**Kick-off: floating compliant polishing spindle for robots**

Our customer runs its own grinding cells, where robots clean weld seams, casting flash and ejector marks. Castings vary and robot paths are never exact, so a rigid tool gouges one part and misses the next. We need an electric spindle that gives way to the work, keeps pressing, and returns to its place when contact ends. Plan for about 200 a year.

**Work**
- 2.2 kW at 24,000 rpm.
- Gives way 4 degrees in every direction and 10 mm back along its axis.
- Contact force is set from the cell while the robot runs. At the highest setting it must reach 200 N along the axis in any attitude, and 80 N sideways at the tool nut with the spindle level.
- Tools weigh up to 0.3 kg, including 100 mm discs. The customer stocks ER20 collets (ISO 15488) with M25 x 1.5 nuts and shanks up to 13 mm.

**Room and mounting**
- At most 380 mm from the tool nut's face to the end of the power plug, and 150 mm across.
- At most 10 kg, to leave the robot some payload.
- The existing bracket has a flat face parallel to the tool axis. Four M10 screws lie on a rectangle 52 mm along the axis by 100 mm across. Two 8 mm dowels sit midway along the 52 mm sides and stand 7 mm out.

**Services in the cell**
- Three-phase inverter, 220 V, 8 A, up to 400 Hz.
- Regulated air up to 5 bar, in 6 mm hose.
- Treated cooling water up to 3 bar, in 8 mm hose.

**Conditions**
The air carries metal and abrasive dust all shift. The customer's fitters do the repairs. They must be able to replace bearings, seals and dust covers in their own workshop without disturbing the motor winding.

This is a premium tool. Stoppages cost the customer more than the purchase, but every expensive feature must earn its place. Processes and suppliers are open.

---

**What the contact forces demand**

The motor must give 2200 W / (2π × 400 /s) = 0.88 N m. I estimate the floating mass, with its water, at 6.6 kg, or 65 N, and the drag of seals and guide at 15 N. Nose up, both work against the push, so 200 N at the tool needs 280 N. At 5 bar (0.5 N/mm²) that is at least 560 mm² of piston.

**Letting a running spindle give way and come home**

1. **The spindle passes through the float.** A float behind the spindle would be simpler, but 290 mm of spindle, a 68 mm block and a 47 mm plug in line make 405 mm, over the 380 allowed. Its lever to the nut would also be at least 290 mm. With the float round the body, the ring's centre is 151.5 mm from the nut face.

2. **A ring rocks on its rim.** Gimbal pins on the axis would allow the tilt, but equal piston forces balance about such pins and nothing would right the spindle. Instead a 103.5 mm ring, clamped round the body, lies flat on a hardened limit ring. A side load rocks it on its rounded rim, 50.75 mm from the axis, and the pistons push it flat again.

3. **Eight 10 mm air pistons push it home.** Springs cannot be reset from the cell. One annular piston of equal area would be 2 mm wide at 99 mm mean diameter, with 622 mm of seal lip against 251 mm for eight small ones. Eight give 628 mm², so 314 N at 5 bar. At the nut that holds 314 × 50.75 / 151.5 = 105 N sideways. The pistons are hardened 420 stainless in bronze rod bushes, with low-friction lip seals.

4. **Eight 8 mm balls guide the ring.** They sit in ground cones in its rim and run in axial tracks of a hardened sleeve, with 0.04 mm radial play. They centre the spindle while it slides and rocks, and take the motor's reaction: 1.3 N m peak / 50.5 mm = 26 N, about 3 N a ball. The ring is case-hardened 16MnCr5; sleeve and limit ring are 100Cr6.

5. **Each movement has its own stop.** A rubber ring squeezed from 3 to 2.6 mm holds the limit ring against the sleeve, so home is a hard face. I estimate its force at 3 kN, well above the pistons' 314 N; this is to be tested. A 2 mm rubber ring ends the slide after 10 mm. An acetal ring, pressed into the block at the rear, stops the tilt before the body reaches the aluminium.

**2.2 kW in an 80 mm body**

6. **Water-cooled two-pole motor.** 400 Hz and 24,000 rpm call for two poles. A fan-cooled body needs open fins, but the float encloses its middle and a fan would draw in grit. A bought 60 mm stator is shrunk into an aluminium jacket with nine ring channels, 9 mm wide and 3 mm deep, closed by a stainless shell. If 500 W is lost, 4 l/min warms by 500 / (0.067 × 4186) = 1.8 K.

7. **Bearings that leave by the front.** A back-to-back pair of 7005C locates the shaft; a tandem pair of 7002C floats at the rear under six springs. With 105 N at the nut, 80 mm ahead of the front pair's middle and 162 mm between pairs, the front carries 157 N and the rear 52 N. Where its 20 mm rotor seat begins, 118 mm ahead of the rear pair, the shaft sees 105 × 80 × 118 / 162 / 785 = 8 MPa. Even trebled for the press fit, that is far below the 400 MPa or so that tempered 42CrMo4 endures, so stiffness and bearing size set its diameter. The 32 mm rear bearings and 33.4 mm rotor pass the 34 mm stator bore, so the whole rotating stack comes out forwards. The front bearings come off over the nose.

8. **A shoulder holds the body in the ring.** Friction alone could slip at the home stop. A threaded lock ring clamps an 85 mm shoulder of the shell, and a spring pin keys it against turning.

**Grit, water and wires**

9. **Rubber skins and a labyrinth.** A folded nitrile diaphragm closes each end of the float and follows both movements. Its rim is clamped under a threaded ring, its collar banded into a groove of the shell. At the nose a grooved, cupped lock nut runs in a greased labyrinth with 0.3 mm radial gaps, so no seal rubs at 24,000 rpm.

10. **All services enter at the rear.** Air enters the fixed block through an M5 fitting and reaches the pistons by one gallery under the rear cover. At 5 bar the cover sees about 1.1 kN, or 91 N for each of twelve M3 screws. Water and power enter the floating rear cap, so their hoses and cable need slack loops. An O-ring surrounds the wiring chamber; the water ports lie outside it, so a leak at this joint weeps out at the seam. The joint between jacket and rear seat has only its water O-rings, so a leak there can reach the winding: a drain or further seal must be added. The plug's fourth pin earths the body.

**A block the robot can carry**

11. **Aluminium housing.** The block holds about 0.57 dm³ of metal: 1.6 kg in 6061-T6, but 4.5 kg in steel, which would take the tool past 11 kg. At the bracket, 314 N × 66 mm = 21 N m, or 200 N on each M10 screw of the loaded pair.

**Making 200 a year**

- Block: milled from sawn billet. A casting would still need its bores, floors, ports and faces machined.
- Covers, rings, caps, shell and jacket: turned, with holes and slots milled.
- Sleeve, limit ring, floating ring and pistons: turned, hardened, then ground where they run.
- Shaft: turned from tempered 42CrMo4, with hardened collet seat and ground bearing seats.
- Diaphragms: moulded, as a folded skin cannot be cut from sheet. Flat rubber rings: laser-cut.
- Bought: stator and rotor, bearings, balls, collet and nut, seals, fittings, plug and socket, screws and pins.

**Assembly and repair**

1. Shrink the rotor on the shaft, add the bearings and nuts, and balance the stack.
2. Shrink shell and stator to the jacket; test for leaks.
3. Fit the front bearing housing, the stack and the nose cap.
4. Fit the rear seat with its springs, wire the socket and close the rear cap.
5. Load pistons, bushes, buffer and sleeve into the block from the front; press in the tilt stop and fit the rear cover.
6. Lower the ring with its greased balls into the tracks; add limit ring, home buffer and front cover.
7. Pass the spindle through from the front, tighten the lock ring, then fit diaphragms, bands and retaining rings.

For a bearing change, only the collet, its nut and the nose cap come off before the stack slides out.

**Check against the brief**

- 2.2 kW: to be tested. The motor is rated for it; bearing life at full end thrust is unproven and must be worked out.
- 24,000 rpm: missed slightly under load, as an induction motor slips below its synchronous speed at 400 Hz. Holding 24,000 takes an inverter that goes a little above 400 Hz, in place of the cell's: will the buyer accept the slip instead? In a cell that cannot check the tool fitted, the speed lock stays on, and both 24,000 rpm and 2.2 kW are missed.
- Slide 10 mm: met only nominally, 27 − 15 − 2 = 10 mm from the flat home position. The ring may be 0.1 mm longer and rubber varies, so the buffer must be thinner.
- Tilt 4 degrees: met. A stop with an 86.8 mm bore would meet the shell at 3.99 degrees when the ring only rocks, and 0.1 mm of radial play could cost another 0.1. So the acetal ring is pressed into the block and its bore, once fitted, is 87.3 mm, which adds 0.25 / 47 rad = 0.3 degrees. Play in the ball guide and round the shell, 0.1 mm in all, takes back 0.1 and leaves 4.2. Pushed 5 mm back, the spindle nominally reaches 4.4. At the stop the shell nominally clears the aluminium by 0.29 mm.
- 200 N along the axis: to be tested. Nose up I expect 314 − 65 − 15 = 234 N.
- 80 N sideways, level: to be tested. I expect 100 N after drag.
- Force set from the cell: met, by air pressure, at 314 / 5 = 63 N a bar.
- Return home: to be tested. Nose up it takes (65 + 15) / 63 = 1.3 bar, so ask whether lower settings are needed there.
- 0.3 kg tool: to be tested at low pressure. With its centre 50 mm ahead of the nut face it takes 0.6 N m; 0.5 bar gives 1.6 N m before drag.
- Length: met, 337 of 380 mm. Width: met, 132 of 150 mm. Mass: met, 8.5 of 10 kg.
- Bracket: met for the screws, at 52 × 100 mm. The dowel holes are deep enough, but their spacing has only the general ±0.15 mm: hold it closer or make one a slot.
- ER20 collets, 13 mm shanks: met, M25 x 1.5 nose, 13.5 mm bore. Cell services: met, 220 V 8 A motor, fittings for 6 mm air and 8 mm water hose.
- Dust: to be tested.
- Few stoppages: not shown. Diaphragms and piston seals need an endurance test.
- Repair without touching the winding: met for bearings, dust covers and most seals; missed for the jacket's two O-rings, which lie under the shrunk shell. The shell must slide on and be clamped instead, so that it comes off with the stator left in place; the clamp and the loss of stiffness have to be worked out. A stack with new bearings must be rebalanced, so the fitters need a balancing machine or a spare balanced stack: ask which.
- Cost: not costed. Prices must still show that each expensive feature earns its place.

Limits the buyer has yet to agree to:

- Full tilt and full slide are not available together, because rocking uses 3.5 mm of the slide.
- End thrust takes its share off the side force. Once the ring leaves its seat, only the stop guides the tilt.
- The pistons push one way, so nose down the weight adds 65 N and light end work is not possible.
- Drag blurs small forces.
- On a 100 mm disc the motor gives 0.88 / 0.05 = 17.6 N at the rim, enough for about 70 N of pressing at a friction of 0.25. At 24,000 rpm that rim would run at 126 m/s, so the cell must hold each disc to its own rated speed. The inverter is set to start locked to the slowest disc's speed and is freed only when the cell has checked the tool fitted; where the cell cannot check, it stays locked. The guard must still be proved to hold a burst disc. Higher pressures are for burrs and mounted stones.

**To do next**

The model that follows has none of these yet, and all four hold up its release:

1. Settle the speed lock and the guard with the customer: ask whether the cells can check the tool fitted, and prove the guard with a burst disc.
2. Redesign the shell's hold on the jacket.
3. Get the buyer's answer on speed, as a no changes the inverter.
4. Correct the rear seat's joint, the buffer and the dowel holes.

design.py (build123d, millimetres) builds the pieces and their assembly, and ends with product, the parts list, where each made piece names the folder of its shop programs. Its other words: bodies: what moves as one, the first standing still; joins: how the copies of a body hold; joints: a tree, each at 0 in the pose drawn; after: joints that move first; holds_by: the pair that keeps a setting, or hand, or load; stops: copies that meet at the end of a range; followers: pushed along until they touch; cables: drawn only; order: each copy with the way it comes from, and how far; show: about six seconds of the product at work; stands: false if it is held, hung or bolted down; mounted: what a wall, door or bench holds; slings: cloth or cord fast to two bodies; part_of: the larger machine; yearly: how many are made in a year; spec: the ratings, loads, sizes and flows of such a product; turn: leaves its place by turning; drives: what moves each axis; tools: tool points with their payload; tolerances: datums, sizes and fits that matter, by piece. Part 1 of 3:

FILE: design.py
"""Fully floating polishing spindle: a 2.2 kW water-cooled ER20 spindle that slides 10 mm and tilts 4 degrees against air pistons.

Every piece is drawn with its axis along its own Z, nose end first, and its front face at z = 0.
A station (..._X) is a distance along the spindle from the middle of the housing block.
An outline is a list of corners (diameter, z) or (diameter, z, chamfer); a groove is (bottom diameter, z, width).
"""
import math

from build123d import *


# ---------------------------------------------------------------- general
EDGE, LEAD = 0.3, 0.5  # broken edge, lead-in chamfer
LOOSE, SLIP, PRESS = 0.15, 0.04, 0.03  # play of a cover and of a pilot, and interference of a press fit, on the diameter
FINE, RELIEF_W, RELIEF_DEEP = 1, 1.5, 1.4  # pitch of the ring threads; their reliefs, and the depth on the diameter
POINT = 118  # drill point
REAM_STOCK, REAM_OVER = 0.2, 0.6  # a reamed hole is drilled so much smaller and deeper
PITCH = {3: 0.5, 4: 0.7, 5: 0.8, 10: 1.5}
CLEAR = {3: 3.4, 4: 4.5}
COUNTERBORE = {3: (6, 3.3), 4: (7.5, 4.3)}  # diameter, depth
CAP_HEAD = {3: (5.5, 2.5), 4: (7, 3)}  # ISO 4762: head diameter, key
M3_L, M4_L = 10, 12
M3_TAP, M4_TAP = (8, 10), (10, 12.5)  # depth of thread and of drill
CORD, GLAND_W, GLAND_DEEP = 1.5, 2.1, 1.15  # O-rings and their face grooves
PIN_D = 3

# ---------------------------------------------------------------- axes
STROKE, TILT = 10, 4
RPM, WATTS = 24000, 2200

# ---------------------------------------------------------------- housing block
BLOCK_W, BLOCK_L = 132, 68
BLOCK_X = -BLOCK_L / 2
SMALL_CORNER, LARGE_CORNER = 10, 20
MOUNT_M, MOUNT_TAP, MOUNT_ALONG, MOUNT_ACROSS = 10, (15, 20), 52, 100  # 4 x M10, 15 deep
MOUNT_PIN_D, MOUNT_PIN_DEEP = 8, 8  # 2 x 8 H7 for ISO 2338 dowels
GUIDE_D, FLOOR_Z = 112, 34  # seat of the guide sleeve
THROAT_D, THROAT_L, SWING_D = 85, 10, 87.4  # room for the tilted spindle
REAR_PILOT_D, REAR_ROOM_L = 97, 5.5  # seat of the tilt stop ring and of the rear cover's spigot
FRONT_SCREWS, FRONT_SCREW_R, FRONT_SCREW_AT = 8, 60, 22.5
REAR_SCREWS, REAR_SCREW_R = 12, 61.5
PORT_M, PORT_TAP, PORT_R = 5, (5, 10), 72  # an air port in each large corner
INLET_AT, VENT_AT = -45, 45
CROSS_M, CROSS_TAP, CROSS_Z, PLUG_L = 4, 5.2, 60, 4  # plugged cross-drillings
FACET_R = (BLOCK_W - LARGE_CORNER) / math.sqrt(2)
GALLERY_R, GALLERY_W, GALLERY_DEEP, FEED_D, FEED_R = 53.4, 2.5, 2.5, 2, 53.2
GALLERY_SEAL_IDS = (99, 112)
GLAND_RS = [(d + CORD) / 2 for d in GALLERY_SEAL_IDS]
KEY_L, KEY_AT = 6, 12  # pin that keys the guide sleeve
HALF = BLOCK_W / 2
BLOCK_OUTLINE = [(-HALF, SMALL_CORNER - HALF), (SMALL_CORNER - HALF, -HALF), (HALF - LARGE_CORNER, -HALF), (HALF, LARGE_CORNER - HALF),
                 (HALF, HALF - LARGE_CORNER), (HALF - LARGE_CORNER, HALF), (SMALL_CORNER - HALF, HALF), (-HALF, HALF - SMALL_CORNER)]
BLOCK_BORE = [(GUIDE_D + 2 * LEAD, 0), (GUIDE_D, LEAD), (GUIDE_D, FLOOR_Z), (THROAT_D, FLOOR_Z, EDGE), (THROAT_D, FLOOR_Z + THROAT_L),
              (SWING_D, FLOOR_Z + THROAT_L), (SWING_D, BLOCK_L - REAR_ROOM_L, EDGE), (REAR_PILOT_D, BLOCK_L - REAR_ROOM_L),
              (REAR_PILOT_D, BLOCK_L - EDGE), (REAR_PILOT_D + 2 * EDGE, BLOCK_L)]

# ---------------------------------------------------------------- pistons
PISTONS, PISTON_R, PISTON_AT = 8, 49.5, 22.5
CYLINDER_D, CYLINDER_L = 10, 26
BUSH_D, BUSH_SEAT_L, BUSH_PLAY = 12, 8, 0.1  # a slip fit behind the guide sleeve's end: a pull on the rod brings bush and piston out
BUSH_L = BUSH_SEAT_L - BUSH_PLAY
BUSH_VENT_D, BUSH_VENT_R = 1.2, 4.2  # two holes vent the room ahead of the piston's head
ROD_D, ROD_L, HEAD_L, TIP_R = 5, 20.5, 6.5, 10
PISTON_L = ROD_L + HEAD_L
TIP_H = TIP_R - math.sqrt(TIP_R**2 - (ROD_D - SLIP)**2 / 4)
# A low-friction lip seal: only its thin lip touches the greased cylinder, with about 1 N of drag, and the air spreads it.
CUP_ID, CUP_L, CUP_HEEL, CUP_LIP, CUP_FLARE = 6, 2.5, 1, 0.45, 0.35  # the lips stand over cylinder and groove by the flare, on the diameter
PISTON_GROOVE = (CUP_ID, ROD_L + 2, CUP_L + 0.5)
PISTON_OUT = [(ROD_D - SLIP, TIP_H), (ROD_D - SLIP, ROD_L, LEAD), (CYLINDER_D - 2 * SLIP, ROD_L, EDGE), (CYLINDER_D - 2 * SLIP, PISTON_L, LEAD)]
BUSH_OUT = [(BUSH_D - SLIP / 2, 0, EDGE), (BUSH_D - SLIP / 2, BUSH_L, EDGE)]
BUSH_IN = [(ROD_D, 0, EDGE), (ROD_D, BUSH_L, 2 * EDGE)]

# ---------------------------------------------------------------- floating ring, its guide and its stops
BODY_D = 80
BALLS, BALL_D, BALL_R, TRACK_D, POCKET_D = 8, 8, 50.5, 8.2, 8.1
BALL_PLAY, TRACK_LEAD = 0.04, 0.6  # tracks and ball seats are ground, and the balls picked by size grade, for this radial play; the tracks' mouths are countersunk
TRACK_R = BALL_R + BALL_D / 2 + BALL_PLAY - TRACK_D / 2
RING_D, RING_L, RING_X = 103.5, 15, -27
ROCK_R = 1  # the ring's front rim is round: it rocks on the limit ring
PIVOT_X = RING_X + RING_L / 2
POINT_HALF = math.radians(POINT / 2)
POCKET_DEEP = RING_D / 2 - BALL_R + BALL_D / 2 / math.sin(POINT_HALF) - POCKET_D / 2 / math.tan(POINT_HALF)  # the ball sits in the pocket's cone
POCKET_RELIEF = (3, POCKET_DEEP + 2)  # diameter, depth: run-out for the wheel that grinds the eight cones, each within 0.01 of its place
SLEEVE_ID, SLEEVE_L = 105, BLOCK_X + FLOOR_Z - RING_X
SHOULDER_D, SHOULDER_Z, SHOULDER_L = 85, 5.5, 5  # the lock ring clamps this shoulder of the shell in the floating ring
RING_KEY_L, RING_KEY_R, RING_KEY_Z, RING_KEY_AT = 10, 41, 8.5, 22.5  # a spring pin in the ring stands in a notch of the shoulder
NOTCH_W, NOTCH_FLOOR_R = PIN_D + 0.2, RING_KEY_R - 0.4
LOCK_THREAD, LOCK_L, LOCK_SLOT, LOCK_END_Z = 88, 7, (4, 2), SHOULDER_Z + LEAD
LIMIT_ID, LIMIT_L = 95, 3
LIMIT_X = RING_X - LIMIT_L
# The home buffer presses the limit ring onto the guide sleeve with about 3 kN, so home is exact; it gives 0.6 when the spindle comes home at full pressure.
HOME_D, HOME_ID, HOME_T, HOME_SET = 108, 96, 3, 2.6
BUFFER_T, BUFFER_D, BUFFER_ID = 2, 107.5, 86
BUFFER_NOTCH, NOTCH_R = 15, 53.5  # each notch clears a piston rod and the vents of its bush
BUFFER_SEAT = (108, SLEEVE_L - BUFFER_T - 0.2)  # a recess in the sleeve's end keeps the buffer's rim
STOP_PRESS, STOP_L = 0.1, 3.4
STOP_ID = 87.3 + STOP_PRESS  # pressed into the block, the tilt stop ring closes to 87.3
STOP_TILT = 4.4  # where it then meets the shell, with the spindle half way back
SLEEVE_OUT = [(GUIDE_D - SLIP, 0, EDGE), (GUIDE_D - SLIP, SLEEVE_L, LEAD)]
SLEEVE_IN = [(SLEEVE_ID, 0, LEAD), (SLEEVE_ID, BUFFER_SEAT[1], EDGE), BUFFER_SEAT, (BUFFER_SEAT[0], SLEEVE_L, EDGE)]
RING_PLAY = 0.12  # the ring slides over rear cap and shell, which the shrink fits of jacket and stator swell by up to 0.07
RING_BORE, RING_FLOOR_Z = BODY_D + RING_PLAY, SHOULDER_Z + SHOULDER_L
RING_OUT = [(RING_D, 0), (RING_D, RING_L, EDGE)]
RING_IN = [(LOCK_THREAD, 0, EDGE), (LOCK_THREAD, LOCK_END_Z), (SHOULDER_D + 2 * LOOSE, LOCK_END_Z, EDGE), (SHOULDER_D + 2 * LOOSE, RING_FLOOR_Z),
           (RING_BORE, RING_FLOOR_Z, LEAD), (RING_BORE, RING_L, EDGE)]
RING_RELIEF = (LOCK_THREAD + EDGE, LOCK_END_Z - RELIEF_W, RELIEF_W)
LOCK_OUT = [(LOCK_THREAD, 0, LEAD), (LOCK_THREAD, LOCK_L, LEAD)]
LOCK_IN = [(BODY_D + 0.6, 0, EDGE), (BODY_D + 0.6, LOCK_L, EDGE)]
LIMIT_OUT = [(GUIDE_D - SLIP, 0, LEAD), (GUIDE_D - SLIP, LIMIT_L, LEAD)]
LIMIT_IN = [(LIMIT_ID, 0, LEAD), (LIMIT_ID, LIMIT_L, LEAD)]
STOP_OUT = [(REAR_PILOT_D + STOP_PRESS, 0, EDGE), (REAR_PILOT_D + STOP_PRESS, STOP_L, EDGE)]
STOP_IN = [(STOP_ID, 0, LEAD), (STOP_ID, STOP_L, LEAD)]

# ---------------------------------------------------------------- covers, retaining rings, diaphragms
COVER_CHAMFER, FRONT_COVER_L, REAR_COVER_L = 2, 8, 7
RETAINER_D, RETAINER_ID, RETAINER_L = 106, 100, 5
FRONT_THREAD, FRONT_WEB_Z, COVER_SPIGOT_L = 104, 7, 2.8
REAR_THREAD, REAR_RETAINER_ID = 115, 105  # the rear opening is the wider one, as the shell swings 4.3 there
REAR_SPIGOT_L, REAR_WEB, REAR_WEB_D = 2, 2, 94
RIM_T, RIM_SET = 1, 0.8  # a diaphragm's rim, free and clamped
BEAD_W, BEAD_H, FRONT_BEAD_R, REAR_BEAD_R = 1.4, 1.2, 50.35, 54.55  # the rim's bead lies in a groove of the front cover or the rear retaining ring
SKIN, SKIN_GAP, FRONT_FOLD_H, REAR_FOLD_H = 0.8, 0.2, 9, 7.2
COLLAR_L, COLLAR_D, COLLAR_SEAT_D, COLLAR_GRIP = 3, 82.6, 78.4, 0.4  # a diaphragm's collar lies in a groove of the shell
BAND_D, BAND_ID, BAND_W = 84.6, 82.2, 2.8  # a band is pushed over the collar, and squeezes it by 17% into that groove
SPANNER_D, SPANNER_DEEP, SPANNER_HOLES = 2.5, 2, 4
FRONT_COVER_X = BLOCK_X - FRONT_COVER_L
FRONT_WEB_X, HOME_Z = FRONT_COVER_X + FRONT_WEB_Z, LIMIT_X - HOME_SET - FRONT_COVER_X
FRONT_RETAINER_L = RETAINER_L + FRONT_WEB_Z - RIM_SET
REAR_RETAINER_L = REAR_COVER_L - REAR_WEB
FRONT_COVER_END, REAR_COVER_END = FRONT_COVER_L + COVER_SPIGOT_L, REAR_SPIGOT_L + REAR_COVER_L
FRONT_RIDGE, REAR_RIDGE = RETAINER_L + FRONT_WEB_Z - LEAD, REAR_RETAINER_L - SKIN_GAP
FRONT_FOLDS, REAR_FOLDS = (RETAINER_ID, FRONT_RIDGE, FRONT_FOLD_H), (REAR_RETAINER_ID, REAR_RIDGE, REAR_FOLD_H)
FRONT_COVER_OUT = [(BLOCK_W, 0, COVER_CHAMFER), (BLOCK_W, FRONT_COVER_L, EDGE), (GUIDE_D - LOOSE, FRONT_COVER_L), (GUIDE_D - LOOSE, FRONT_COVER_END, EDGE)]
FRONT_COVER_IN = [(FRONT_THREAD, 0, EDGE), (FRONT_THREAD, FRONT_WEB_Z), (LIMIT_ID, FRONT_WEB_Z, LEAD), (LIMIT_ID, HOME_Z, EDGE), (HOME_D + 1, HOME_Z), (HOME_D + 1, FRONT_COVER_END, EDGE)]
FRONT_COVER_RELIEF = (FRONT_THREAD + EDGE, FRONT_WEB_Z - RELIEF_W, RELIEF_W)
FRONT_RETAINER_OUT = [(RETAINER_D, 0, EDGE), (RETAINER_D, RETAINER_L), (FRONT_THREAD, RETAINER_L), (FRONT_THREAD, FRONT_RETAINER_L, LEAD)]
FRONT_RETAINER_IN = [(RETAINER_ID, 0, EDGE), (RETAINER_ID, FRONT_RETAINER_L, EDGE)]
FRONT_RETAINER_RELIEF = (FRONT_THREAD - RELIEF_DEEP, RETAINER_L, RELIEF_W)
REAR_COVER_OUT = [(REAR_PILOT_D - LOOSE, 0, EDGE), (REAR_PILOT_D - LOOSE, REAR_SPIGOT_L), (BLOCK_W, REAR_SPIGOT_L, EDGE), (BLOCK_W, REAR_COVER_END, COVER_CHAMFER)]
REAR_COVER_IN = [(REAR_WEB_D, 0, EDGE), (REAR_WEB_D, REAR_SPIGOT_L + REAR_WEB, 1.5), (REAR_THREAD, REAR_SPIGOT_L + REAR_WEB), (REAR_THREAD, REAR_COVER_END, EDGE)]
REAR_COVER_RELIEF = (REAR_THREAD + EDGE, REAR_SPIGOT_L + REAR_WEB, RELIEF_W)
RIM_SEAT_D = 2 * REAR_BEAD_R + GLAND_W
REAR_RETAINER_OUT = [(REAR_THREAD, 0, LEAD), (REAR_THREAD, REAR_RETAINER_L, LEAD)]
REAR_RETAINER_IN = [(RIM_SEAT_D, 0, EDGE), (RIM_SEAT_D, RIM_SET), (REAR_RETAINER_ID, RIM_SET, EDGE), (REAR_RETAINER_ID, REAR_RETAINER_L, EDGE)]
SPANNER_R = (REAR_RETAINER_ID + REAR_THREAD - FINE) / 4
BAND_OUT = [(BAND_D, 0, EDGE), (BAND_D, BAND_W, EDGE)]
BAND_IN = [(BAND_ID, 0, EDGE), (BAND_ID, BAND_W, EDGE)]

# ---------------------------------------------------------------- spindle, outside
NUT_X, NUT_L, NUT_AF = -171, 20, 32
NOSE_X, NOSE_D, NOSE_L, BAND_L, BODY_CHAMFER = -131, 50, 20, 15, 2
SHELL_X, SHELL_L, REAR_CAP_L = NOSE_X + NOSE_L + BAND_L, 195, 20
END_X = SHELL_X + SHELL_L + REAR_CAP_L
SEAM = 0.3  # the caps seat inside, so a gap is left at each end of the shell
WATER_R, WATER_D, WATER_AF, WATER_L, WATER_TURN = 28, 5, 14, 21, 6
WATER_SEAM_Z = 8.5  # where a fitting's hexagon ends and its union nut begins
WATER_M, WATER_TAP, WATER_STEM = 10, (9, 11), 7  # M10 x 1
COUPLING_D, COUPLING_L, GRIP_D, PLUG_TOTAL, CABLE_D, CABLE_L = 25, 16.5, 19, 47, 9, 18
AIR_D, AIR_L, AIR_HEX_L, AIR_STEM = 10, 15, 5, 4

# ---------------------------------------------------------------- motor and bearings
STATOR_D, STATOR_ID, STACK_L, STACK_X, STATOR_SLOTS = 60, 34, 85, -42, 18
STATOR_SHRINK = 0.05  # the stator is ground to this interference, which outlasts the jacket's growth when warm
WINDING_D, WINDING_ID, WINDING_L = 52, 37, 15  # the taped heads keep 3 from jacket and rear bearing seat
ROTOR_D, ROTOR_ID, END_RING_L, ROTOR_BARS = 33.4, 20, 5, 14
SLOT_MOUTH_W, TOOTH_TIP_H = 2, 2  # each stator slot opens into the bore, so that the flux crosses the air gap and the coils can be laid in
BAR_D, BAR_BRIDGE = 3.2, 0.5  # a rotor bar, and the iron over it
FRONT_BEARING, REAR_BEARING = (25, 47, 12), (15, 32, 9)  # 7005C and 7002C: bore, outside, width
FRONT_BEARING_X, REAR_BEARING_X = -107, 62
SPACER_L = 8  # the front pair is sold matched, with its preload ground in: both spacers are ground together, equal within 0.002, until the stack has its drawn length
FRONT_STACK_L, REAR_STACK_L = 2 * FRONT_BEARING[2] + SPACER_L, 2 * REAR_BEARING[2]
INNER_LAND, OUTER_LAND = 31, 41  # shoulders for the front bearings' inner and outer rings
INNER_SPACER_OUT = [(INNER_LAND, 0, EDGE), (INNER_LAND, SPACER_L, EDGE)]
INNER_SPACER_IN = [(FRONT_BEARING[0] + SLIP, 0, EDGE), (FRONT_BEARING[0] + SLIP, SPACER_L, EDGE)]
OUTER_SPACER_OUT = [(FRONT_BEARING[1] - 0.1, 0, EDGE), (FRONT_BEARING[1] - 0.1, SPACER_L, EDGE)]
OUTER_SPACER_IN = [(OUTER_LAND, 0, EDGE), (OUTER_LAND, SPACER_L, EDGE)]

# ---------------------------------------------------------------- shaft; ER20 nose to ISO 15488
ER_THREAD, ER_PITCH, ER_MOUTH, ER_ANGLE, COLLET_L, COLLET_BORE = 25, 1.5, 20, 8, 31.5, 6
ER_TAPER = 2 * math.tan(math.radians(ER_ANGLE))
NUT_BORE_Z, NUT_DRAW = 6.5, 4  # the nut can be drawn so much further, which closes the collet by 1.1
SHAFT_X, SHAFT_END_X = NUT_X + NUT_BORE_Z + NUT_DRAW, 87
SHAFT_L, NECK_Z = SHAFT_END_X - SHAFT_X, NUT_X + NUT_L - SHAFT_X
NECK_D = ER_THREAD - 1.2 * ER_PITCH  # just under the core of the collet nut and the front lock nut, which pass over it
HOOK_HOLE, HOOK_AT = (6, 3.8), -60  # a spanner with a 6 mm pin holds the shaft here against the collet nut's 80 N m
HOOK_PLACES = [(0, 25), (180, 34)]  # angle and z of that hole, and of one inside the nose cap that balances it
SHANK_ROOM = (13.5, 34)
# The front bearings and their lock nut go on and off over the nose; the nut's cupped rim is the slinger of the labyrinth
FRONT_NUT_L, FRONT_NUT_HUB_D, FRONT_NUT_HUB_L, FRONT_NUT_FLATS = 16, 32, 6, (30, 5.5)  # flats: across, long
MAZE_D, MAZE_LIP_D, MAZE_L, MAZE_GAP, MAZE_END_GAP = 42, 29.6, 4, 0.3, 0.5
REAR_NUT_M, REAR_NUT_D, REAR_NUT_L, REAR_NUT_FLATS = 14, 20, 6, (18, 4)
WAIST_D, TAIL_D, SHAFT_COLLAR_L = 22.5, 19, 10
FRONT_NUT_X, FRONT_NUT_D = FRONT_BEARING_X - FRONT_NUT_L, MAZE_D - 2 * MAZE_GAP
FRONT_SEAT_Z, ROTOR_Z, REAR_SEAT_Z = FRONT_BEARING_X + LEAD - SHAFT_X, STACK_X - END_RING_L - SHAFT_X, REAR_BEARING_X - SHAFT_X
FRONT_THREAD_Z, REAR_THREAD_Z = FRONT_NUT_X + MAZE_L - SHAFT_X, REAR_SEAT_Z + REAR_STACK_L - LEAD
COLLAR_Z, TAIL_Z = FRONT_BEARING_X + FRONT_STACK_L - SHAFT_X, ROTOR_Z + STACK_L + 2 * END_RING_L
WAIST_Z = COLLAR_Z + SHAFT_COLLAR_L
FRONT_RELIEF, REAR_RELIEF = (22.8, FRONT_SEAT_Z - 2 * ER_PITCH, 2 * ER_PITCH), (REAR_NUT_M - RELIEF_DEEP, REAR_THREAD_Z, 2)
SHAFT_OUT = [(ER_THREAD, 0, 1), (ER_THREAD, NECK_Z), (NECK_D, NECK_Z), (NECK_D, FRONT_THREAD_Z), (ER_THREAD, FRONT_THREAD_Z + (ER_THREAD - NECK_D) / 2), (ER_THREAD, FRONT_RELIEF[1]),
             FRONT_RELIEF[:2], (FRONT_RELIEF[0], FRONT_SEAT_Z), (FRONT_BEARING[0], FRONT_SEAT_Z, LEAD), (FRONT_BEARING[0], COLLAR_Z), (INNER_LAND, COLLAR_Z, EDGE), (INNER_LAND, WAIST_Z, LEAD),
             (WAIST_D, WAIST_Z), (WAIST_D, ROTOR_Z, EDGE), (ROTOR_ID + PRESS, ROTOR_Z), (ROTOR_ID + PRESS, TAIL_Z, EDGE), (TAIL_D, TAIL_Z), (TAIL_D, REAR_SEAT_Z, EDGE),
             (REAR_BEARING[0], REAR_SEAT_Z), (REAR_BEARING[0], REAR_THREAD_Z, EDGE), (REAR_NUT_M, REAR_THREAD_Z), (REAR_NUT_M, SHAFT_L, 0.7)]
SHAFT_IN = [(ER_MOUTH, 0), (SHANK_ROOM[0], (ER_MOUTH - SHANK_ROOM[0]) / ER_TAPER)]
CENTRE_D = 4  # 60 degree centre hole in the tail
FRONT_NUT_OUT = [(FRONT_NUT_D, 0, EDGE), (FRONT_NUT_D, FRONT_NUT_L - FRONT_NUT_HUB_L, EDGE), (FRONT_NUT_HUB_D, FRONT_NUT_L - FRONT_NUT_HUB_L), (FRONT_NUT_HUB_D, FRONT_NUT_L, EDGE)]
FRONT_NUT_IN = [(MAZE_LIP_D + 2 * MAZE_GAP, 0, EDGE), (MAZE_LIP_D + 2 * MAZE_GAP, MAZE_L), (ER_THREAD, MAZE_L, LEAD), (ER_THREAD, FRONT_NUT_L, LEAD)]
LABYRINTH = [(FRONT_NUT_D - 3, 2 + 4 * k, 2) for k in range(2)]  # filled with grease
REAR_NUT_OUT = [(REAR_NUT_D, 0, EDGE), (REAR_NUT_D, REAR_NUT_L, EDGE)]
REAR_NUT_IN = [(REAR_NUT_M, 0, LEAD), (REAR_NUT_M, REAR_NUT_L, LEAD)]

# ---------------------------------------------------------------- shell and cooling jacket
JACKET_D, JACKET_X, JACKET_L, SHELL_STEP_D = 75, -92, 181, 74
JACKET_END_X = JACKET_X + JACKET_L
FRONT_PILOT_D, WINDING_ROOM_D, HUB_D, JACKET_WALL = 61, 58, 42, 18
CHANNEL_D, CHANNEL_W, CHANNEL_PITCH, CHANNELS, CHANNEL_Z = 69, 9, 14, 9, 34
HEADER_W, WELL_Z, WELL_R = 6, 169, 25.5  # two headers feed and drain the ring channels; a well joins each to its port
JACKET_CORD, JACKET_SEAL_ID, JACKET_GLAND_D = 2, 71, 71.8  # the O-rings are stretched into their grooves
JACKET_GLANDS = [(JACKET_GLAND_D, z, 2.7) for z in (14, 175)]
WATER_GROOVES = [(CHANNEL_D, CHANNEL_Z + CHANNEL_PITCH * k, CHANNEL_W) for k in range(CHANNELS)]
HOUSING_SCREWS, HOUSING_SCREW_R = 8, 33.5
END_SCREW_R, SEAT_SCREW_AT, CAP_SCREW_AT, DOWEL_AT, DOWEL_L = 31, (40, 140, 220, 320), (60, 120, 240, 300), 105, 16
WATER_AT, WATER_SEAL_D = (90, 270), WATER_D + 2 * CORD
LEAD_HOLE_D, LEAD_HOLE_R, WIRE_D = 6.5, 25.5, 2  # the way of the phase leads, in seat and jacket
SHOULDER_ZS = (RING_X + SHOULDER_Z - SHELL_X, RING_X + RING_FLOOR_Z - SHELL_X)
SHELL_OUT = [(BODY_D, 0, EDGE), (BODY_D, SHOULDER_ZS[0]), (SHOULDER_D, SHOULDER_ZS[0], EDGE), (SHOULDER_D, SHOULDER_ZS[1], EDGE), (BODY_D, SHOULDER_ZS[1]), (BODY_D, SHELL_L, EDGE)]
SHELL_MOUTH = (JACKET_D + 1.4, 2)  # a 20 degree lead-in for the O-rings
COLLAR_XS = (FRONT_WEB_X - FRONT_RIDGE, BLOCK_X + BLOCK_L + REAR_WEB + REAR_RIDGE - COLLAR_L)
COLLAR_SEATS = [(COLLAR_SEAT_D, x - SHELL_X - SKIN_GAP / 2, COLLAR_L + SKIN_GAP) for x in COLLAR_XS]
SHELL_IN = [(SHELL_MOUTH[0], 0), (JACKET_D, SHELL_MOUTH[1]), (JACKET_D, JACKET_END_X - SHELL_X), (SHELL_STEP_D, JACKET_END_X - SHELL_X), (SHELL_STEP_D, SHELL_L, LEAD)]
JACKET_OUT = [(JACKET_D + PRESS, 0, LEAD), (JACKET_D + PRESS, JACKET_L, EDGE)]
JACKET_IN = [(FRONT_PILOT_D, 0, LEAD), (FRONT_PILOT_D, STACK_X - JACKET_X - 1), (STATOR_D, STACK_X - JACKET_X), (STATOR_D, STACK_X + STACK_L - JACKET_X),
             (WINDING_ROOM_D, STACK_X + STACK_L - JACKET_X), (WINDING_ROOM_D, JACKET_L - JACKET_WALL), (HUB_D, JACKET_L - JACKET_WALL, LEAD), (HUB_D, JACKET_L, LEAD)]

# ---------------------------------------------------------------- front bearing housing and nose cap
NOSE_THREAD, FLANGE_T, FRONT_SPIGOT_L, BARREL_D, LIP_L = 58, 7, 6, 56, 4
PROUD = 0.5  # the outer rings stand proud of the housing, so that the nose cap clamps them
HOUSING_X = FRONT_BEARING_X + PROUD
FLANGE_Z, BORE_END_Z = JACKET_X - FLANGE_T - HOUSING_X, FRONT_STACK_L - PROUD
HOUSING_L = BORE_END_Z + LIP_L
HOUSING_OUT = [(NOSE_THREAD, 0, 0.7), (NOSE_THREAD, FLANGE_Z), (JACKET_D - 0.1, FLANGE_Z, EDGE), (JACKET_D - 0.1, FLANGE_Z + FLANGE_T, EDGE),
               (FRONT_PILOT_D - SLIP / 2, FLANGE_Z + FLANGE_T), (FRONT_PILOT_D - SLIP / 2, FLANGE_Z + FLANGE_T + FRONT_SPIGOT_L, LEAD),
               (BARREL_D, FLANGE_Z + FLANGE_T + FRONT_SPIGOT_L), (BARREL_D, HOUSING_L, LEAD)]
HOUSING_IN = [(FRONT_BEARING[1], 0, LEAD), (FRONT_BEARING[1], BORE_END_Z), (OUTER_LAND, BORE_END_Z, EDGE), (OUTER_LAND, HOUSING_L, EDGE)]
HOUSING_RELIEF = (NOSE_THREAD - RELIEF_DEEP, FLANGE_Z - RELIEF_W, RELIEF_W)
NOSE_CAP_L, CLAMP_Z = NOSE_L + BAND_L - SEAM, FRONT_BEARING_X - NOSE_X
SKIRT_Z, MAZE_Z = HOUSING_X + FLANGE_Z - NOSE_X - LEAD, FRONT_NUT_X + MAZE_L - MAZE_END_GAP - NOSE_X
NOSE_OUT = [(NOSE_D, 0, BODY_CHAMFER), (NOSE_D, NOSE_L), (BODY_D, NOSE_L, BODY_CHAMFER), (BODY_D, NOSE_CAP_L, EDGE)]
NOSE_IN = [(ER_THREAD + LOOSE, 0, EDGE), (ER_THREAD + LOOSE, MAZE_Z, EDGE), (MAZE_D, MAZE_Z), (MAZE_D, CLAMP_Z, EDGE),
           (NOSE_THREAD, CLAMP_Z), (NOSE_THREAD, SKIRT_Z, LEAD), (JACKET_D, SKIRT_Z), (JACKET_D, NOSE_CAP_L, EDGE)]
NOSE_RELIEF = (NOSE_THREAD + EDGE, CLAMP_Z, RELIEF_W)

# ---------------------------------------------------------------- rear bearing seat, preload, rear cap
SEAT_X, SEAT_FLANGE_T = REAR_BEARING_X - 1, 8
HUB_L = JACKET_END_X - SEAT_X
SEAT_L = HUB_L + SEAT_FLANGE_T
THRUST_X, THRUST_L, THRUST_ID, THRUST_LAND = REAR_BEARING_X + REAR_STACK_L, 7.5, 22, 27
SPRINGS, SPRING_R, SPRING_D, SPRING_WIRE, SPRING_COILS, SPRING_FREE, SPRING_HOLE = 6, 13.3, 4, 0.6, 5, 10, (4.4, 6)  # 100 N in all
SPRING_L = JACKET_END_X + SPRING_HOLE[1] - THRUST_X - THRUST_L
EARTH_R, EARTH_L, LUG_T, WASHER_T = 24, 8, 0.8, 0.5
SEAT_OUT = [(HUB_D - SLIP / 2, 0, LEAD), (HUB_D - SLIP / 2, HUB_L), (SHELL_STEP_D - 0.4, HUB_L, EDGE), (SHELL_STEP_D - 0.4, SEAT_L, EDGE)]
SEAT_BORE = REAR_BEARING[1] + 0.01  # the outer rings slide in it
SEAT_IN = [(SEAT_BORE, 0, LEAD), (SEAT_BORE, HUB_L), (0, HUB_L)]
THRUST_OUT = [(REAR_BEARING[1] - 0.1, 0, EDGE), (REAR_BEARING[1] - 0.1, THRUST_L, EDGE)]
THRUST_IN = [(THRUST_LAND, 0, EDGE), (THRUST_LAND, 1.5), (THRUST_ID, 1.5, EDGE), (THRUST_ID, THRUST_L, EDGE)]
LINER_SEAT = (10, 1.2)  # the lead bush's rim lies in this counterbore, under the edge of the rear cap
LINER_ID, LINER_D, LINER_RIM_D, LINER_RIM_T = 4.8, LEAD_HOLE_D - 0.2, LINER_SEAT[0] - 0.2, 1
LINER_L = JACKET_WALL + SEAT_FLANGE_T - LINER_SEAT[1]
LINER_OUT = [(LINER_D, 0, 0.2), (LINER_D, LINER_L), (LINER_RIM_D, LINER_L), (LINER_RIM_D, LINER_L + LINER_RIM_T, EDGE)]
LINER_IN = [(LINER_ID, 0, EDGE), (LINER_ID, LINER_L + LINER_RIM_T, LEAD)]
CAP_X = SEAT_X + SEAT_L
CAP_L, CAP_SPIGOT_L, CAP_SCREW_Z = END_X - CAP_X, SHELL_X + SHELL_L + SEAM - CAP_X, 6
CHAMBER = (58, 24, 16)  # wiring chamber: length, width, depth
CHAMBER_SEAL_ID = 49  # an O-ring round the chamber; the water ports lie outside it, so that a leak weeps out at the seam
CHAMBER_RUN = CHAMBER[0] - CHAMBER[1]
CHAMBER_SEAL_R = (CHAMBER_SEAL_ID + CORD) / 2 - CHAMBER_RUN / math.pi
CAP_SCREW_BORE = 8.5  # takes a toothed washer, which earths the cap through its screw
SOCKET_M, SOCKET_PIN_R, SOCKET_INSERT, COUPLING_M = 16, 3.5, (13, 2.5), 20  # the insert shrouds the contacts: diameter, length behind the stem
SOCKET_SEAL_ID = 17
SOCKET_SEAL_D = SOCKET_SEAL_ID + 2 * CORD + 0.2
CAP_OUT = [(SHELL_STEP_D - 0.1, 0, EDGE), (SHELL_STEP_D - 0.1, CAP_SPIGOT_L), (BODY_D, CAP_SPIGOT_L, EDGE), (BODY_D, CAP_L, BODY_CHAMFER)]
CAP_IN = [(SOCKET_M, 0), (SOCKET_M, CAP_L - GLAND_DEEP, EDGE), (SOCKET_SEAL_D, CAP_L - GLAND_DEEP), (SOCKET_SEAL_D, CAP_L)]

UP = (Align.CENTER, Align.CENTER, Align.MIN)
DOWN = (Align.CENTER, Align.CENTER, Align.MAX)


# ================================================================ shared features
def polar(radius, angle):
    return radius * math.cos(math.radians(angle)), radius * math.sin(math.radians(angle))


def spaced(count, first=0):
    return [first + 360 * k / count for k in range(count)]


def spots(radius, angles, z=0):
    return [(*polar(radius, a), z) for a in angles]


def contour(outside, inside):
    """The half section (radius, z) between two outlines, with its corners chamfered."""
    corners = [(c[0] / 2, c[1], c[2] if len(c) > 2 else 0) for c in outside + inside[::-1]]
    points = []
    for before, (r, z, size), after in zip(corners[-1:] + corners, corners, corners[1:] + corners[:1]):
        for other in (before, after) if size else ():
            share = size / math.dist((r, z), other[:2])
            points.append((r + (other[0] - r) * share, z + (other[1] - z) * share))
        if not size:
            points.append((r, z))
    return points


def half_section(outside, inside):
    with BuildSketch(Plane.XZ, mode=Mode.PRIVATE) as sketch:
        Polygon(*contour(outside, inside), align=None)
    return sketch.sketch


def groove(bottom, z, width, toward):
    """The section of a groove, from its bottom diameter to the diameter toward which it is open."""
    return half_section([(max(bottom, toward), z), (max(bottom, toward), z + width)], [(min(bottom, toward), z), (min(bottom, toward), z + width)])


def face_groove(radius, width, z, depth):
    """The section of a groove in an end face, about its middle radius, from z toward the rear."""
    return groove(2 * radius - width, z, depth, 2 * radius + width)


def solid_to(length):
    return [(0, 0), (0, length)]


def point_height(d, angle=POINT):
    return d / 2 / math.tan(math.radians(angle / 2))


def turned_tool(outline):
    """The room of a hole along +Z with this outline, to subtract."""
    with BuildPart(mode=Mode.PRIVATE) as tool:
        revolve(half_section(outline, [(0, 0)]), Axis.Z)
    return tool.part


def drill_end(d, depth):
    return [(d, depth), (0, depth + point_height(d))]


def drilled(d, depth):
    return turned_tool([(d, 0), *drill_end(d, depth)])


def tapped(size, depths, pitch=None):
    core = size - (pitch or PITCH[size])
    return turned_tool([(size, 0), (size, depths[0]), (core, depths[0]), *drill_end(core, depths[1])])


def from_rear(places):
    return [Location(p, (180, 0, 0)) for p in places]


def from_outside(radius, angle, z):
    """A place on the outside whose +Z points at the axis."""
    return Location(Plane(origin=(*polar(radius, angle), z), x_dir=(0, 0, 1), z_dir=(*polar(-1, angle), 0)))


MOUNT_HOLES = [(y, BLOCK_L / 2 + z) for y in (-MOUNT_ACROSS / 2, MOUNT_ACROSS / 2) for z in (-MOUNT_ALONG / 2, MOUNT_ALONG / 2)]
MOUNT_PINS = [(y, BLOCK_L / 2) for y in (-MOUNT_ACROSS / 2, MOUNT_ACROSS / 2)]
PISTON_ANGLES, BALL_ANGLES = spaced(PISTONS, PISTON_AT), spaced(BALLS)
FRONT_SCREW_ANGLES, REAR_SCREW_ANGLES, HOUSING_SCREW_ANGLES = spaced(FRONT_SCREWS, FRONT_SCREW_AT), spaced(REAR_SCREWS), spaced(HOUSING_SCREWS, 22.5)
CROSS_DEPTHS = {INLET_AT: FACET_R - FEED_R + 2, VENT_AT: FACET_R - SWING_D / 2 + 0.5}
FEED_L = BLOCK_L - CROSS_Z + 0.5
KEY_HOLE_D, KEY_SLOT_L = PIN_D + 0.1, KEY_L + 0.3
KEY_DEEP = RING_X - BLOCK_X + KEY_SLOT_L
RING_KEY_DEEP = (RING_D - SHOULDER_D) / 2 + 0.5
DOWEL_HOLE = (PIN_D + 0.2, 5)
CYLINDER = [(BUSH_D + 2 * EDGE, 0), (BUSH_D, EDGE), (BUSH_D, BUSH_SEAT_L), (CYLINDER_D, BUSH_SEAT_L, LEAD), (CYLINDER_D, CYLINDER_L),
            (CYLINDER_D - REAM_STOCK, CYLINDER_L), (CYLINDER_D - REAM_STOCK, CYLINDER_L + REAM_OVER), (0, CYLINDER_L + REAM_OVER)]
MOUNT_PIN = [(MOUNT_PIN_D + 2 * EDGE, 0), (MOUNT_PIN_D, EDGE), (MOUNT_PIN_D, MOUNT_PIN_DEEP), (MOUNT_PIN_D - REAM_STOCK, MOUNT_PIN_DEEP),
             *drill_end(MOUNT_PIN_D - REAM_STOCK, MOUNT_PIN_DEEP + REAM_OVER)]


# ================================================================ float housing
def make_housing_block():
    with BuildPart() as block:
        with BuildSketch():
            Polygon(*BLOCK_OUTLINE, align=None)
        extrude(amount=BLOCK_L)
        chamfer(block.edges().group_by(Axis.Z)[0] + block.edges().group_by(Axis.Z)[-1], LEAD)
        revolve(half_section(BLOCK_BORE, solid_to(BLOCK_L)), Axis.Z, mode=Mode.SUBTRACT)
        # cylinders with the seats of their bushes, and the key of the guide sleeve
        with Locations(*spots(PISTON_R, PISTON_ANGLES, FLOOR_Z)):
            add(turned_tool(CYLINDER), mode=Mode.SUBTRACT)
        with Locations(polar(GUIDE_D / 2, KEY_AT)):
            Cylinder(KEY_HOLE_D / 2, KEY_DEEP, align=UP, mode=Mode.SUBTRACT)
        # air gallery between two O-ring grooves, with a feed to each cylinder and one from the inlet
        for radius, width, depth in [(GALLERY_R, GALLERY_W, GALLERY_DEEP), *[(r, GLAND_W, GLAND_DEEP) for r in GLAND_RS]]:
            revolve(face_groove(radius, width, BLOCK_L - depth, depth), Axis.Z, mode=Mode.SUBTRACT)
        with Locations(*from_rear(spots(FEED_R, [*PISTON_ANGLES, INLET_AT], BLOCK_L))):
            add(drilled(FEED_D, FEED_L), mode=Mode.SUBTRACT)
        with Locations(*from_rear(spots(PORT_R, (INLET_AT, VENT_AT), BLOCK_L))):
            add(tapped(PORT_M, PORT_TAP), mode=Mode.SUBTRACT)
        for angle, depth in CROSS_DEPTHS.items():
            with Locations(from_outside(FACET_R, angle, CROSS_Z)):
                add(tapped(CROSS_M, (CROSS_TAP, depth)), mode=Mode.SUBTRACT)
        # cover screws
        with Locations(*spots(FRONT_SCREW_R, FRONT_SCREW_ANGLES)):
            add(tapped(4, M4_TAP), mode=Mode.SUBTRACT)
        with Locations(*from_rear(spots(REAR_SCREW_R, REAR_SCREW_ANGLES, BLOCK_L))):
            add(tapped(3, M3_TAP), mode=Mode.SUBTRACT)
        # mounting face
        with Locations(*[Location((-BLOCK_W / 2, y, z), (0, 90, 0)) for y, z in MOUNT_HOLES]):
            add(tapped(MOUNT_M, MOUNT_TAP), mode=Mode.SUBTRACT)
        with Locations(*[Location((-BLOCK_W / 2, y, z), (0, 90, 0)) for y, z in MOUNT_PINS]):
            add(turned_tool(MOUNT_PIN), mode=Mode.SUBTRACT)
    return block.part


def make_front_cover():
    with BuildPart() as cover:
        revolve(half_section(FRONT_COVER_OUT, FRONT_COVER_IN), Axis.Z)
        revolve(groove(*FRONT_COVER_RELIEF, RETAINER_ID), Axis.Z, mode=Mode.SUBTRACT)
        revolve(face_groove(FRONT_BEAD_R, GLAND_W, FRONT_WEB_Z, BEAD_H), Axis.Z, mode=Mode.SUBTRACT)
        with Locations(*from_rear(spots(FRONT_SCREW_R, FRONT_SCREW_ANGLES))):
            CounterBoreHole(CLEAR[4] / 2, COUNTERBORE[4][0] / 2, COUNTERBORE[4][1])
    return cover.part


def make_rear_cover():
    with BuildPart() as cover:
        revolve(half_section(REAR_COVER_OUT, REAR_COVER_IN), Axis.Z)
        revolve(groove(*REAR_COVER_RELIEF, REAR_RETAINER_ID), Axis.Z, mode=Mode.SUBTRACT)
        with Locations(*spots(REAR_SCREW_R, REAR_SCREW_ANGLES, REAR_COVER_END)):
            CounterBoreHole(CLEAR[3] / 2, COUNTERBORE[3][0] / 2, COUNTERBORE[3][1])
    return cover.part


def make_front_retaining_ring():
    with BuildPart() as ring:
        revolve(half_section(FRONT_RETAINER_OUT, FRONT_RETAINER_IN), Axis.Z)
        revolve(groove(*FRONT_RETAINER_RELIEF, RETAINER_D), Axis.Z, mode=Mode.SUBTRACT)
    return ring.part


def make_rear_retaining_ring():
    with BuildPart() as ring:
        revolve(half_section(REAR_RETAINER_OUT, REAR_RETAINER_IN), Axis.Z)
        revolve(face_groove(REAR_BEAD_R, GLAND_W, RIM_SET, BEAD_H), Axis.Z, mode=Mode.SUBTRACT)
        with Locations(*spots(SPANNER_R, spaced(SPANNER_HOLES, 45), REAR_RETAINER_L)):
            Hole(SPANNER_D / 2, SPANNER_DEEP)
    return ring.part


def fold_centres(opening, ridge, depth):
    """The middles of a diaphragm's outer and inner fold, and their outside radius."""
    wall, leg = opening / 2 - SKIN_GAP, COLLAR_D / 2 - SKIN
    radius = (wall - leg + SKIN) / 4
    return (wall - radius, ridge - radius), (leg + radius, ridge - depth + radius), radius


def diaphragm_section(folds, bead_r, bead_z):
    """A beaded rim, a wall that rises to a ridge, one deep fold, and a collar for the groove of the shell."""
    (crest, valley, large), ridge = fold_centres(*folds), folds[1]
    wall, rim, small = crest[0] + large, bead_r + BEAD_W / 2, large - SKIN
    bore, outside = (COLLAR_SEAT_D - COLLAR_GRIP) / 2, COLLAR_D / 2
    with BuildSketch(Plane.XZ, mode=Mode.PRIVATE) as sketch:
        with BuildLine():
            Polyline((wall - SKIN, crest[1]), (wall - SKIN, 0), (rim, 0), (rim, RIM_T), (wall, RIM_T), (wall, crest[1]))
            CenterArc(crest, large, 0, 180)
            CenterArc(crest, small, 0, 180)
            Line((crest[0] - large, crest[1]), (valley[0] + small, valley[1]))
            Line((crest[0] - small, crest[1]), (valley[0] + large, valley[1]))
            CenterArc(valley, large, 180, 180)
            CenterArc(valley, small, 180, 180)
            Polyline((outside, valley[1]), (outside, ridge - EDGE), (outside - EDGE, ridge), (bore, ridge),
                     (bore, ridge - COLLAR_L), (outside - SKIN, ridge - COLLAR_L), (outside - SKIN, valley[1]))
        make_face()
        with Locations((bead_r, bead_z)):
            Rectangle(BEAD_W, BEAD_H, align=(Align.CENTER, Align.MIN))
    return sketch.sketch


def make_front_diaphragm():
    with BuildPart() as diaphragm:
        revolve(diaphragm_section(FRONT_FOLDS, FRONT_BEAD_R, -BEAD_H), Axis.Z)
    return diaphragm.part


def make_rear_diaphragm():
    with BuildPart() as diaphragm:
        revolve(diaphragm_section(REAR_FOLDS, REAR_BEAD_R, RIM_T), Axis.Z)
    return diaphragm.part


def make_collar_band():
    with BuildPart() as band:
        revolve(half_section(BAND_OUT, BAND_IN), Axis.Z)
    return band.part


def make_tilt_stop_ring():
    with BuildPart() as ring:
        revolve(half_section(STOP_OUT, STOP_IN), Axis.Z)
    return ring.part


def make_home_buffer():
    with BuildPart() as buffer:
        with BuildSketch():
            Circle(HOME_D / 2)
            Circle(HOME_ID / 2, mode=Mode.SUBTRACT)
        extrude(amount=HOME_T)
    return buffer.part


def make_limit_ring():
    with BuildPart() as ring:
        revolve(half_section(LIMIT_OUT, LIMIT_IN), Axis.Z)
    return ring.part


def make_guide_sleeve():
    with BuildPart() as sleeve:
        revolve(half_section(SLEEVE_OUT, SLEEVE_IN), Axis.Z)
        with Locations(*spots(TRACK_R, BALL_ANGLES)):
            Cylinder(TRACK_D / 2, SLEEVE_L, align=UP, mode=Mode.SUBTRACT)
            Cone(TRACK_D / 2 + TRACK_LEAD, 0, TRACK_D / 2 + TRACK_LEAD, align=UP, mode=Mode.SUBTRACT)
        with Locations(polar(GUIDE_D / 2, KEY_AT)):
            Cylinder(KEY_HOLE_D / 2, KEY_SLOT_L, align=UP, mode=Mode.SUBTRACT)
    return sleeve.part


def make_buffer_ring():
    with BuildPart() as buffer:
        with BuildSketch():
            Circle(BUFFER_D / 2)
            Circle(BUFFER_ID / 2, mode=Mode.SUBTRACT)
            with PolarLocations(NOTCH_R, PISTONS, PISTON_AT):
                Circle(BUFFER_NOTCH / 2, mode=Mode.SUBTRACT)
        extrude(amount=BUFFER_T)
    return buffer.part


def make_piston():
    with BuildPart() as piston:
        revolve(half_section(PISTON_OUT, [(0, TIP_H), (0, PISTON_L)]), Axis.Z)
        with BuildSketch(Plane.XZ):
            with BuildLine():
                RadiusArc((0, 0), (PISTON_OUT[0][0] / 2, TIP_H), -TIP_R)
                Polyline((PISTON_OUT[0][0] / 2, TIP_H), (0, TIP_H), (0, 0))
            make_face()
        revolve(axis=Axis.Z)
        revolve(groove(*PISTON_GROOVE, CYLINDER_D), Axis.Z, mode=Mode.SUBTRACT)
    return piston.part


def make_piston_bush():
    with BuildPart() as bush:
        revolve(half_section(BUSH_OUT, BUSH_IN), Axis.Z)
        with PolarLocations(BUSH_VENT_R, 2):
            Hole(BUSH_VENT_D / 2)
    return bush.part


def make_floating_ring():
    with BuildPart() as ring:
        revolve(half_section(RING_OUT, RING_IN), Axis.Z)
        fillet(ring.faces().sort_by(Axis.Z)[0].outer_wire().edges(), ROCK_R)
        revolve(groove(*RING_RELIEF, SHOULDER_D), Axis.Z, mode=Mode.SUBTRACT)
        with Locations(*[from_outside(RING_D / 2, a, RING_L / 2) for a in BALL_ANGLES]):
            add(drilled(POCKET_D, POCKET_DEEP), mode=Mode.SUBTRACT)
            add(drilled(*POCKET_RELIEF), mode=Mode.SUBTRACT)
        with Locations(from_outside(RING_D / 2, RING_KEY_AT, RING_KEY_Z)):
            add(drilled(PIN_D, RING_KEY_DEEP), mode=Mode.SUBTRACT)
    return ring.part


def make_lock_ring():
    with BuildPart() as ring:
        revolve(half_section(LOCK_OUT, LOCK_IN), Axis.Z)
        with PolarLocations(0, 2, 0, 180):
            Box(2 * LOCK_THREAD, *LOCK_SLOT, align=UP, mode=Mode.SUBTRACT)
    return ring.part


# ================================================================ spindle
def make_shell():
    with BuildPart() as shell:
        revolve(half_section(SHELL_OUT, SHELL_IN), Axis.Z)
        for seat in COLLAR_SEATS:
            revolve(groove(*seat, BLOCK_W), Axis.Z, mode=Mode.SUBTRACT)
        with Locations((NOTCH_FLOOR_R, 0, SHOULDER_ZS[0])):
            Box(SHOULDER_L, NOTCH_W, SHOULDER_L, align=(Align.MIN, Align.CENTER, Align.MIN), mode=Mode.SUBTRACT)
    return shell.part


def make_cooling_jacket():
    with BuildPart() as jacket:
        revolve(half_section(JACKET_OUT, JACKET_IN), Axis.Z)
        for channel in WATER_GROOVES + JACKET_GLANDS:
            revolve(groove(*channel, BODY_D), Axis.Z, mode=Mode.SUBTRACT)
        for angle in WATER_AT:
            with BuildSketch(Plane(from_outside(JACKET_D, angle, 0))):
                SlotCenterPoint(((CHANNEL_Z + CHANNEL_W / 2 + WELL_Z) / 2, 0), (WELL_Z, 0), HEADER_W)
            extrude(amount=JACKET_D - CHANNEL_D / 2, mode=Mode.SUBTRACT)
            with Locations(from_outside(WELL_R, angle, WELL_Z)):
                Cylinder(HEADER_W / 2, WELL_R, align=DOWN, mode=Mode.SUBTRACT)
        with Locations(*from_rear(spots(WATER_R, WATER_AT, JACKET_L))):
            add(drilled(WATER_D, JACKET_L - WELL_Z - 1), mode=Mode.SUBTRACT)
            Cylinder(WATER_SEAL_D / 2, GLAND_DEEP, align=UP, mode=Mode.SUBTRACT)
        with Locations((LEAD_HOLE_R, 0, JACKET_L)):
            Hole(LEAD_HOLE_D / 2, JACKET_WALL)
        with Locations(*from_rear(spots(END_SCREW_R, SEAT_SCREW_AT, JACKET_L))):
            add(tapped(4, M4_TAP), mode=Mode.SUBTRACT)
        with Locations(*from_rear(spots(END_SCREW_R, [DOWEL_AT], JACKET_L))):
            add(drilled(*DOWEL_HOLE), mode=Mode.SUBTRACT)
        with Locations(*spots(HOUSING_SCREW_R, HOUSING_SCREW_ANGLES)):
            add(tapped(3, M3_TAP), mode=Mode.SUBTRACT)
    return jacket.part

def make_front_bearing_housing():
    with BuildPart() as housing:
        revolve(half_section(HOUSING_OUT, HOUSING_IN), Axis.Z)
        revolve(groove(*HOUSING_RELIEF, BODY_D), Axis.Z, mode=Mode.SUBTRACT)
        with Locations(*spots(HOUSING_SCREW_R, HOUSING_SCREW_ANGLES, FLANGE_Z)):
            Cylinder(CLEAR[3] / 2, FLANGE_T, align=UP, mode=Mode.SUBTRACT)
            Cylinder(COUNTERBORE[3][0] / 2, COUNTERBORE[3][1], align=UP, mode=Mode.SUBTRACT)
    return housing.part


def make_nose_cap():
    with BuildPart() as cap:
        revolve(half_section(NOSE_OUT, NOSE_IN), Axis.Z)
        revolve(groove(*NOSE_RELIEF, MAZE_D), Axis.Z, mode=Mode.SUBTRACT)
        revolve(groove(MAZE_LIP_D, MAZE_Z - MAZE_L, MAZE_L, MAZE_D), Axis.Z, mode=Mode.SUBTRACT)
    return cap.part


def make_shaft():
    with BuildPart() as shaft:
        revolve(half_section(SHAFT_OUT, solid_to(SHAFT_L)), Axis.Z)
        revolve(half_section(SHAFT_IN, solid_to(SHAFT_IN[-1][1])), Axis.Z, mode=Mode.SUBTRACT)
        add(drilled(*SHANK_ROOM), mode=Mode.SUBTRACT)
        revolve(groove(*REAR_RELIEF, NOSE_D), Axis.Z, mode=Mode.SUBTRACT)
        with Locations(*[from_outside(NECK_D / 2, a, z) for a, z in HOOK_PLACES]):
            Cylinder(HOOK_HOLE[0] / 2, HOOK_HOLE[1], align=UP, mode=Mode.SUBTRACT)
        with Locations((0, 0, SHAFT_L)):
            Cone(0, CENTRE_D / 2, point_height(CENTRE_D, 60), align=DOWN, mode=Mode.SUBTRACT)
    return shaft.part


def make_inner_spacer():
    with BuildPart() as spacer:
        revolve(half_section(INNER_SPACER_OUT, INNER_SPACER_IN), Axis.Z)
    return spacer.part


def make_outer_spacer():
    with BuildPart() as spacer:
        revolve(half_section(OUTER_SPACER_OUT, OUTER_SPACER_IN), Axis.Z)
    return spacer.part


def lock_nut(outside, inside, flats, grooves=()):
    across, length = flats
    with BuildPart() as nut:
        revolve(half_section(outside, inside), Axis.Z)
        for section in grooves:
            revolve(groove(*section, NOSE_D), Axis.Z, mode=Mode.SUBTRACT)
        with Locations((0, 0, outside[-1][1])):
            with PolarLocations(across / 2, 2):
                Box(across, across, length, align=(Align.MIN, Align.CENTER, Align.MAX), mode=Mode.SUBTRACT)
    return nut.part


def make_front_lock_nut():
    return lock_nut(FRONT_NUT_OUT, FRONT_NUT_IN, FRONT_NUT_FLATS, LABYRINTH)


def make_rear_lock_nut():
    return lock_nut(REAR_NUT_OUT, REAR_NUT_IN, REAR_NUT_FLATS)


def make_rear_bearing_seat():
    with BuildPart() as seat:
        revolve(half_section([*SEAT_OUT, (0, SEAT_L)], SEAT_IN), Axis.Z)
        with Locations(*spots(SPRING_R, spaced(SPRINGS), HUB_L)):
            Cylinder(SPRING_HOLE[0] / 2, SPRING_HOLE[1], align=UP, mode=Mode.SUBTRACT)
        with Locations(*spots(END_SCREW_R, SEAT_SCREW_AT, SEAT_L)):
            CounterBoreHole(CLEAR[4] / 2, COUNTERBORE[4][0] / 2, COUNTERBORE[4][1])
        with Locations(*spots(END_SCREW_R, CAP_SCREW_AT, SEAT_L), (-EARTH_R, 0, SEAT_L)):
            Hole(4 / 2)
        with Locations(*spots(WATER_R, WATER_AT, SEAT_L)):
            Hole(WATER_D / 2)
        with Locations((LEAD_HOLE_R, 0, SEAT_L)):
            CounterBoreHole(LEAD_HOLE_D / 2, LINER_SEAT[0] / 2, LINER_SEAT[1])
        with Locations(*spots(END_SCREW_R, [DOWEL_AT], SEAT_L)):
            Hole(PIN_D / 2)
    return seat.part


def make_thrust_ring():
    with BuildPart() as ring:
        revolve(half_section(THRUST_OUT, THRUST_IN), Axis.Z)
    return ring.part


def make_lead_bush():
    with BuildPart() as bush:
        revolve(half_section(LINER_OUT, LINER_IN), Axis.Z)
    return bush.part


def make_preload_spring():
    with BuildPart() as spring:
        with BuildSketch():
            Circle(SPRING_D / 2)
            Circle(SPRING_D / 2 - SPRING_WIRE, mode=Mode.SUBTRACT)
        extrude(amount=SPRING_L)
    return spring.part


def make_rear_cap():
    with BuildPart() as cap:
        revolve(half_section(CAP_OUT, CAP_IN), Axis.Z)
        with BuildSketch():
            SlotOverall(*CHAMBER[:2])
        extrude(amount=CHAMBER[2], mode=Mode.SUBTRACT)
        with BuildSketch():
            SlotCenterToCenter(CHAMBER_RUN, 2 * CHAMBER_SEAL_R + GLAND_W)
            SlotCenterToCenter(CHAMBER_RUN, 2 * CHAMBER_SEAL_R - GLAND_W, mode=Mode.SUBTRACT)
        extrude(amount=GLAND_DEEP, mode=Mode.SUBTRACT)
        with Locations(*spots(END_SCREW_R, CAP_SCREW_AT, CAP_L)):
            CounterBoreHole(CLEAR[4] / 2, CAP_SCREW_BORE / 2, CAP_L - CAP_SCREW_Z)
        with Locations(*spots(WATER_R, WATER_AT)):
            Hole(WATER_D / 2)
            Cylinder(WATER_SEAL_D / 2, GLAND_DEEP, align=UP, mode=Mode.SUBTRACT)
        with Locations(*from_rear(spots(WATER_R, WATER_AT, CAP_L))):
            add(tapped(WATER_M, WATER_TAP, FINE), mode=Mode.SUBTRACT)
        with Locations(*spots(END_SCREW_R, [DOWEL_AT])):
            add(drilled(*DOWEL_HOLE), mode=Mode.SUBTRACT)
    return cap.part
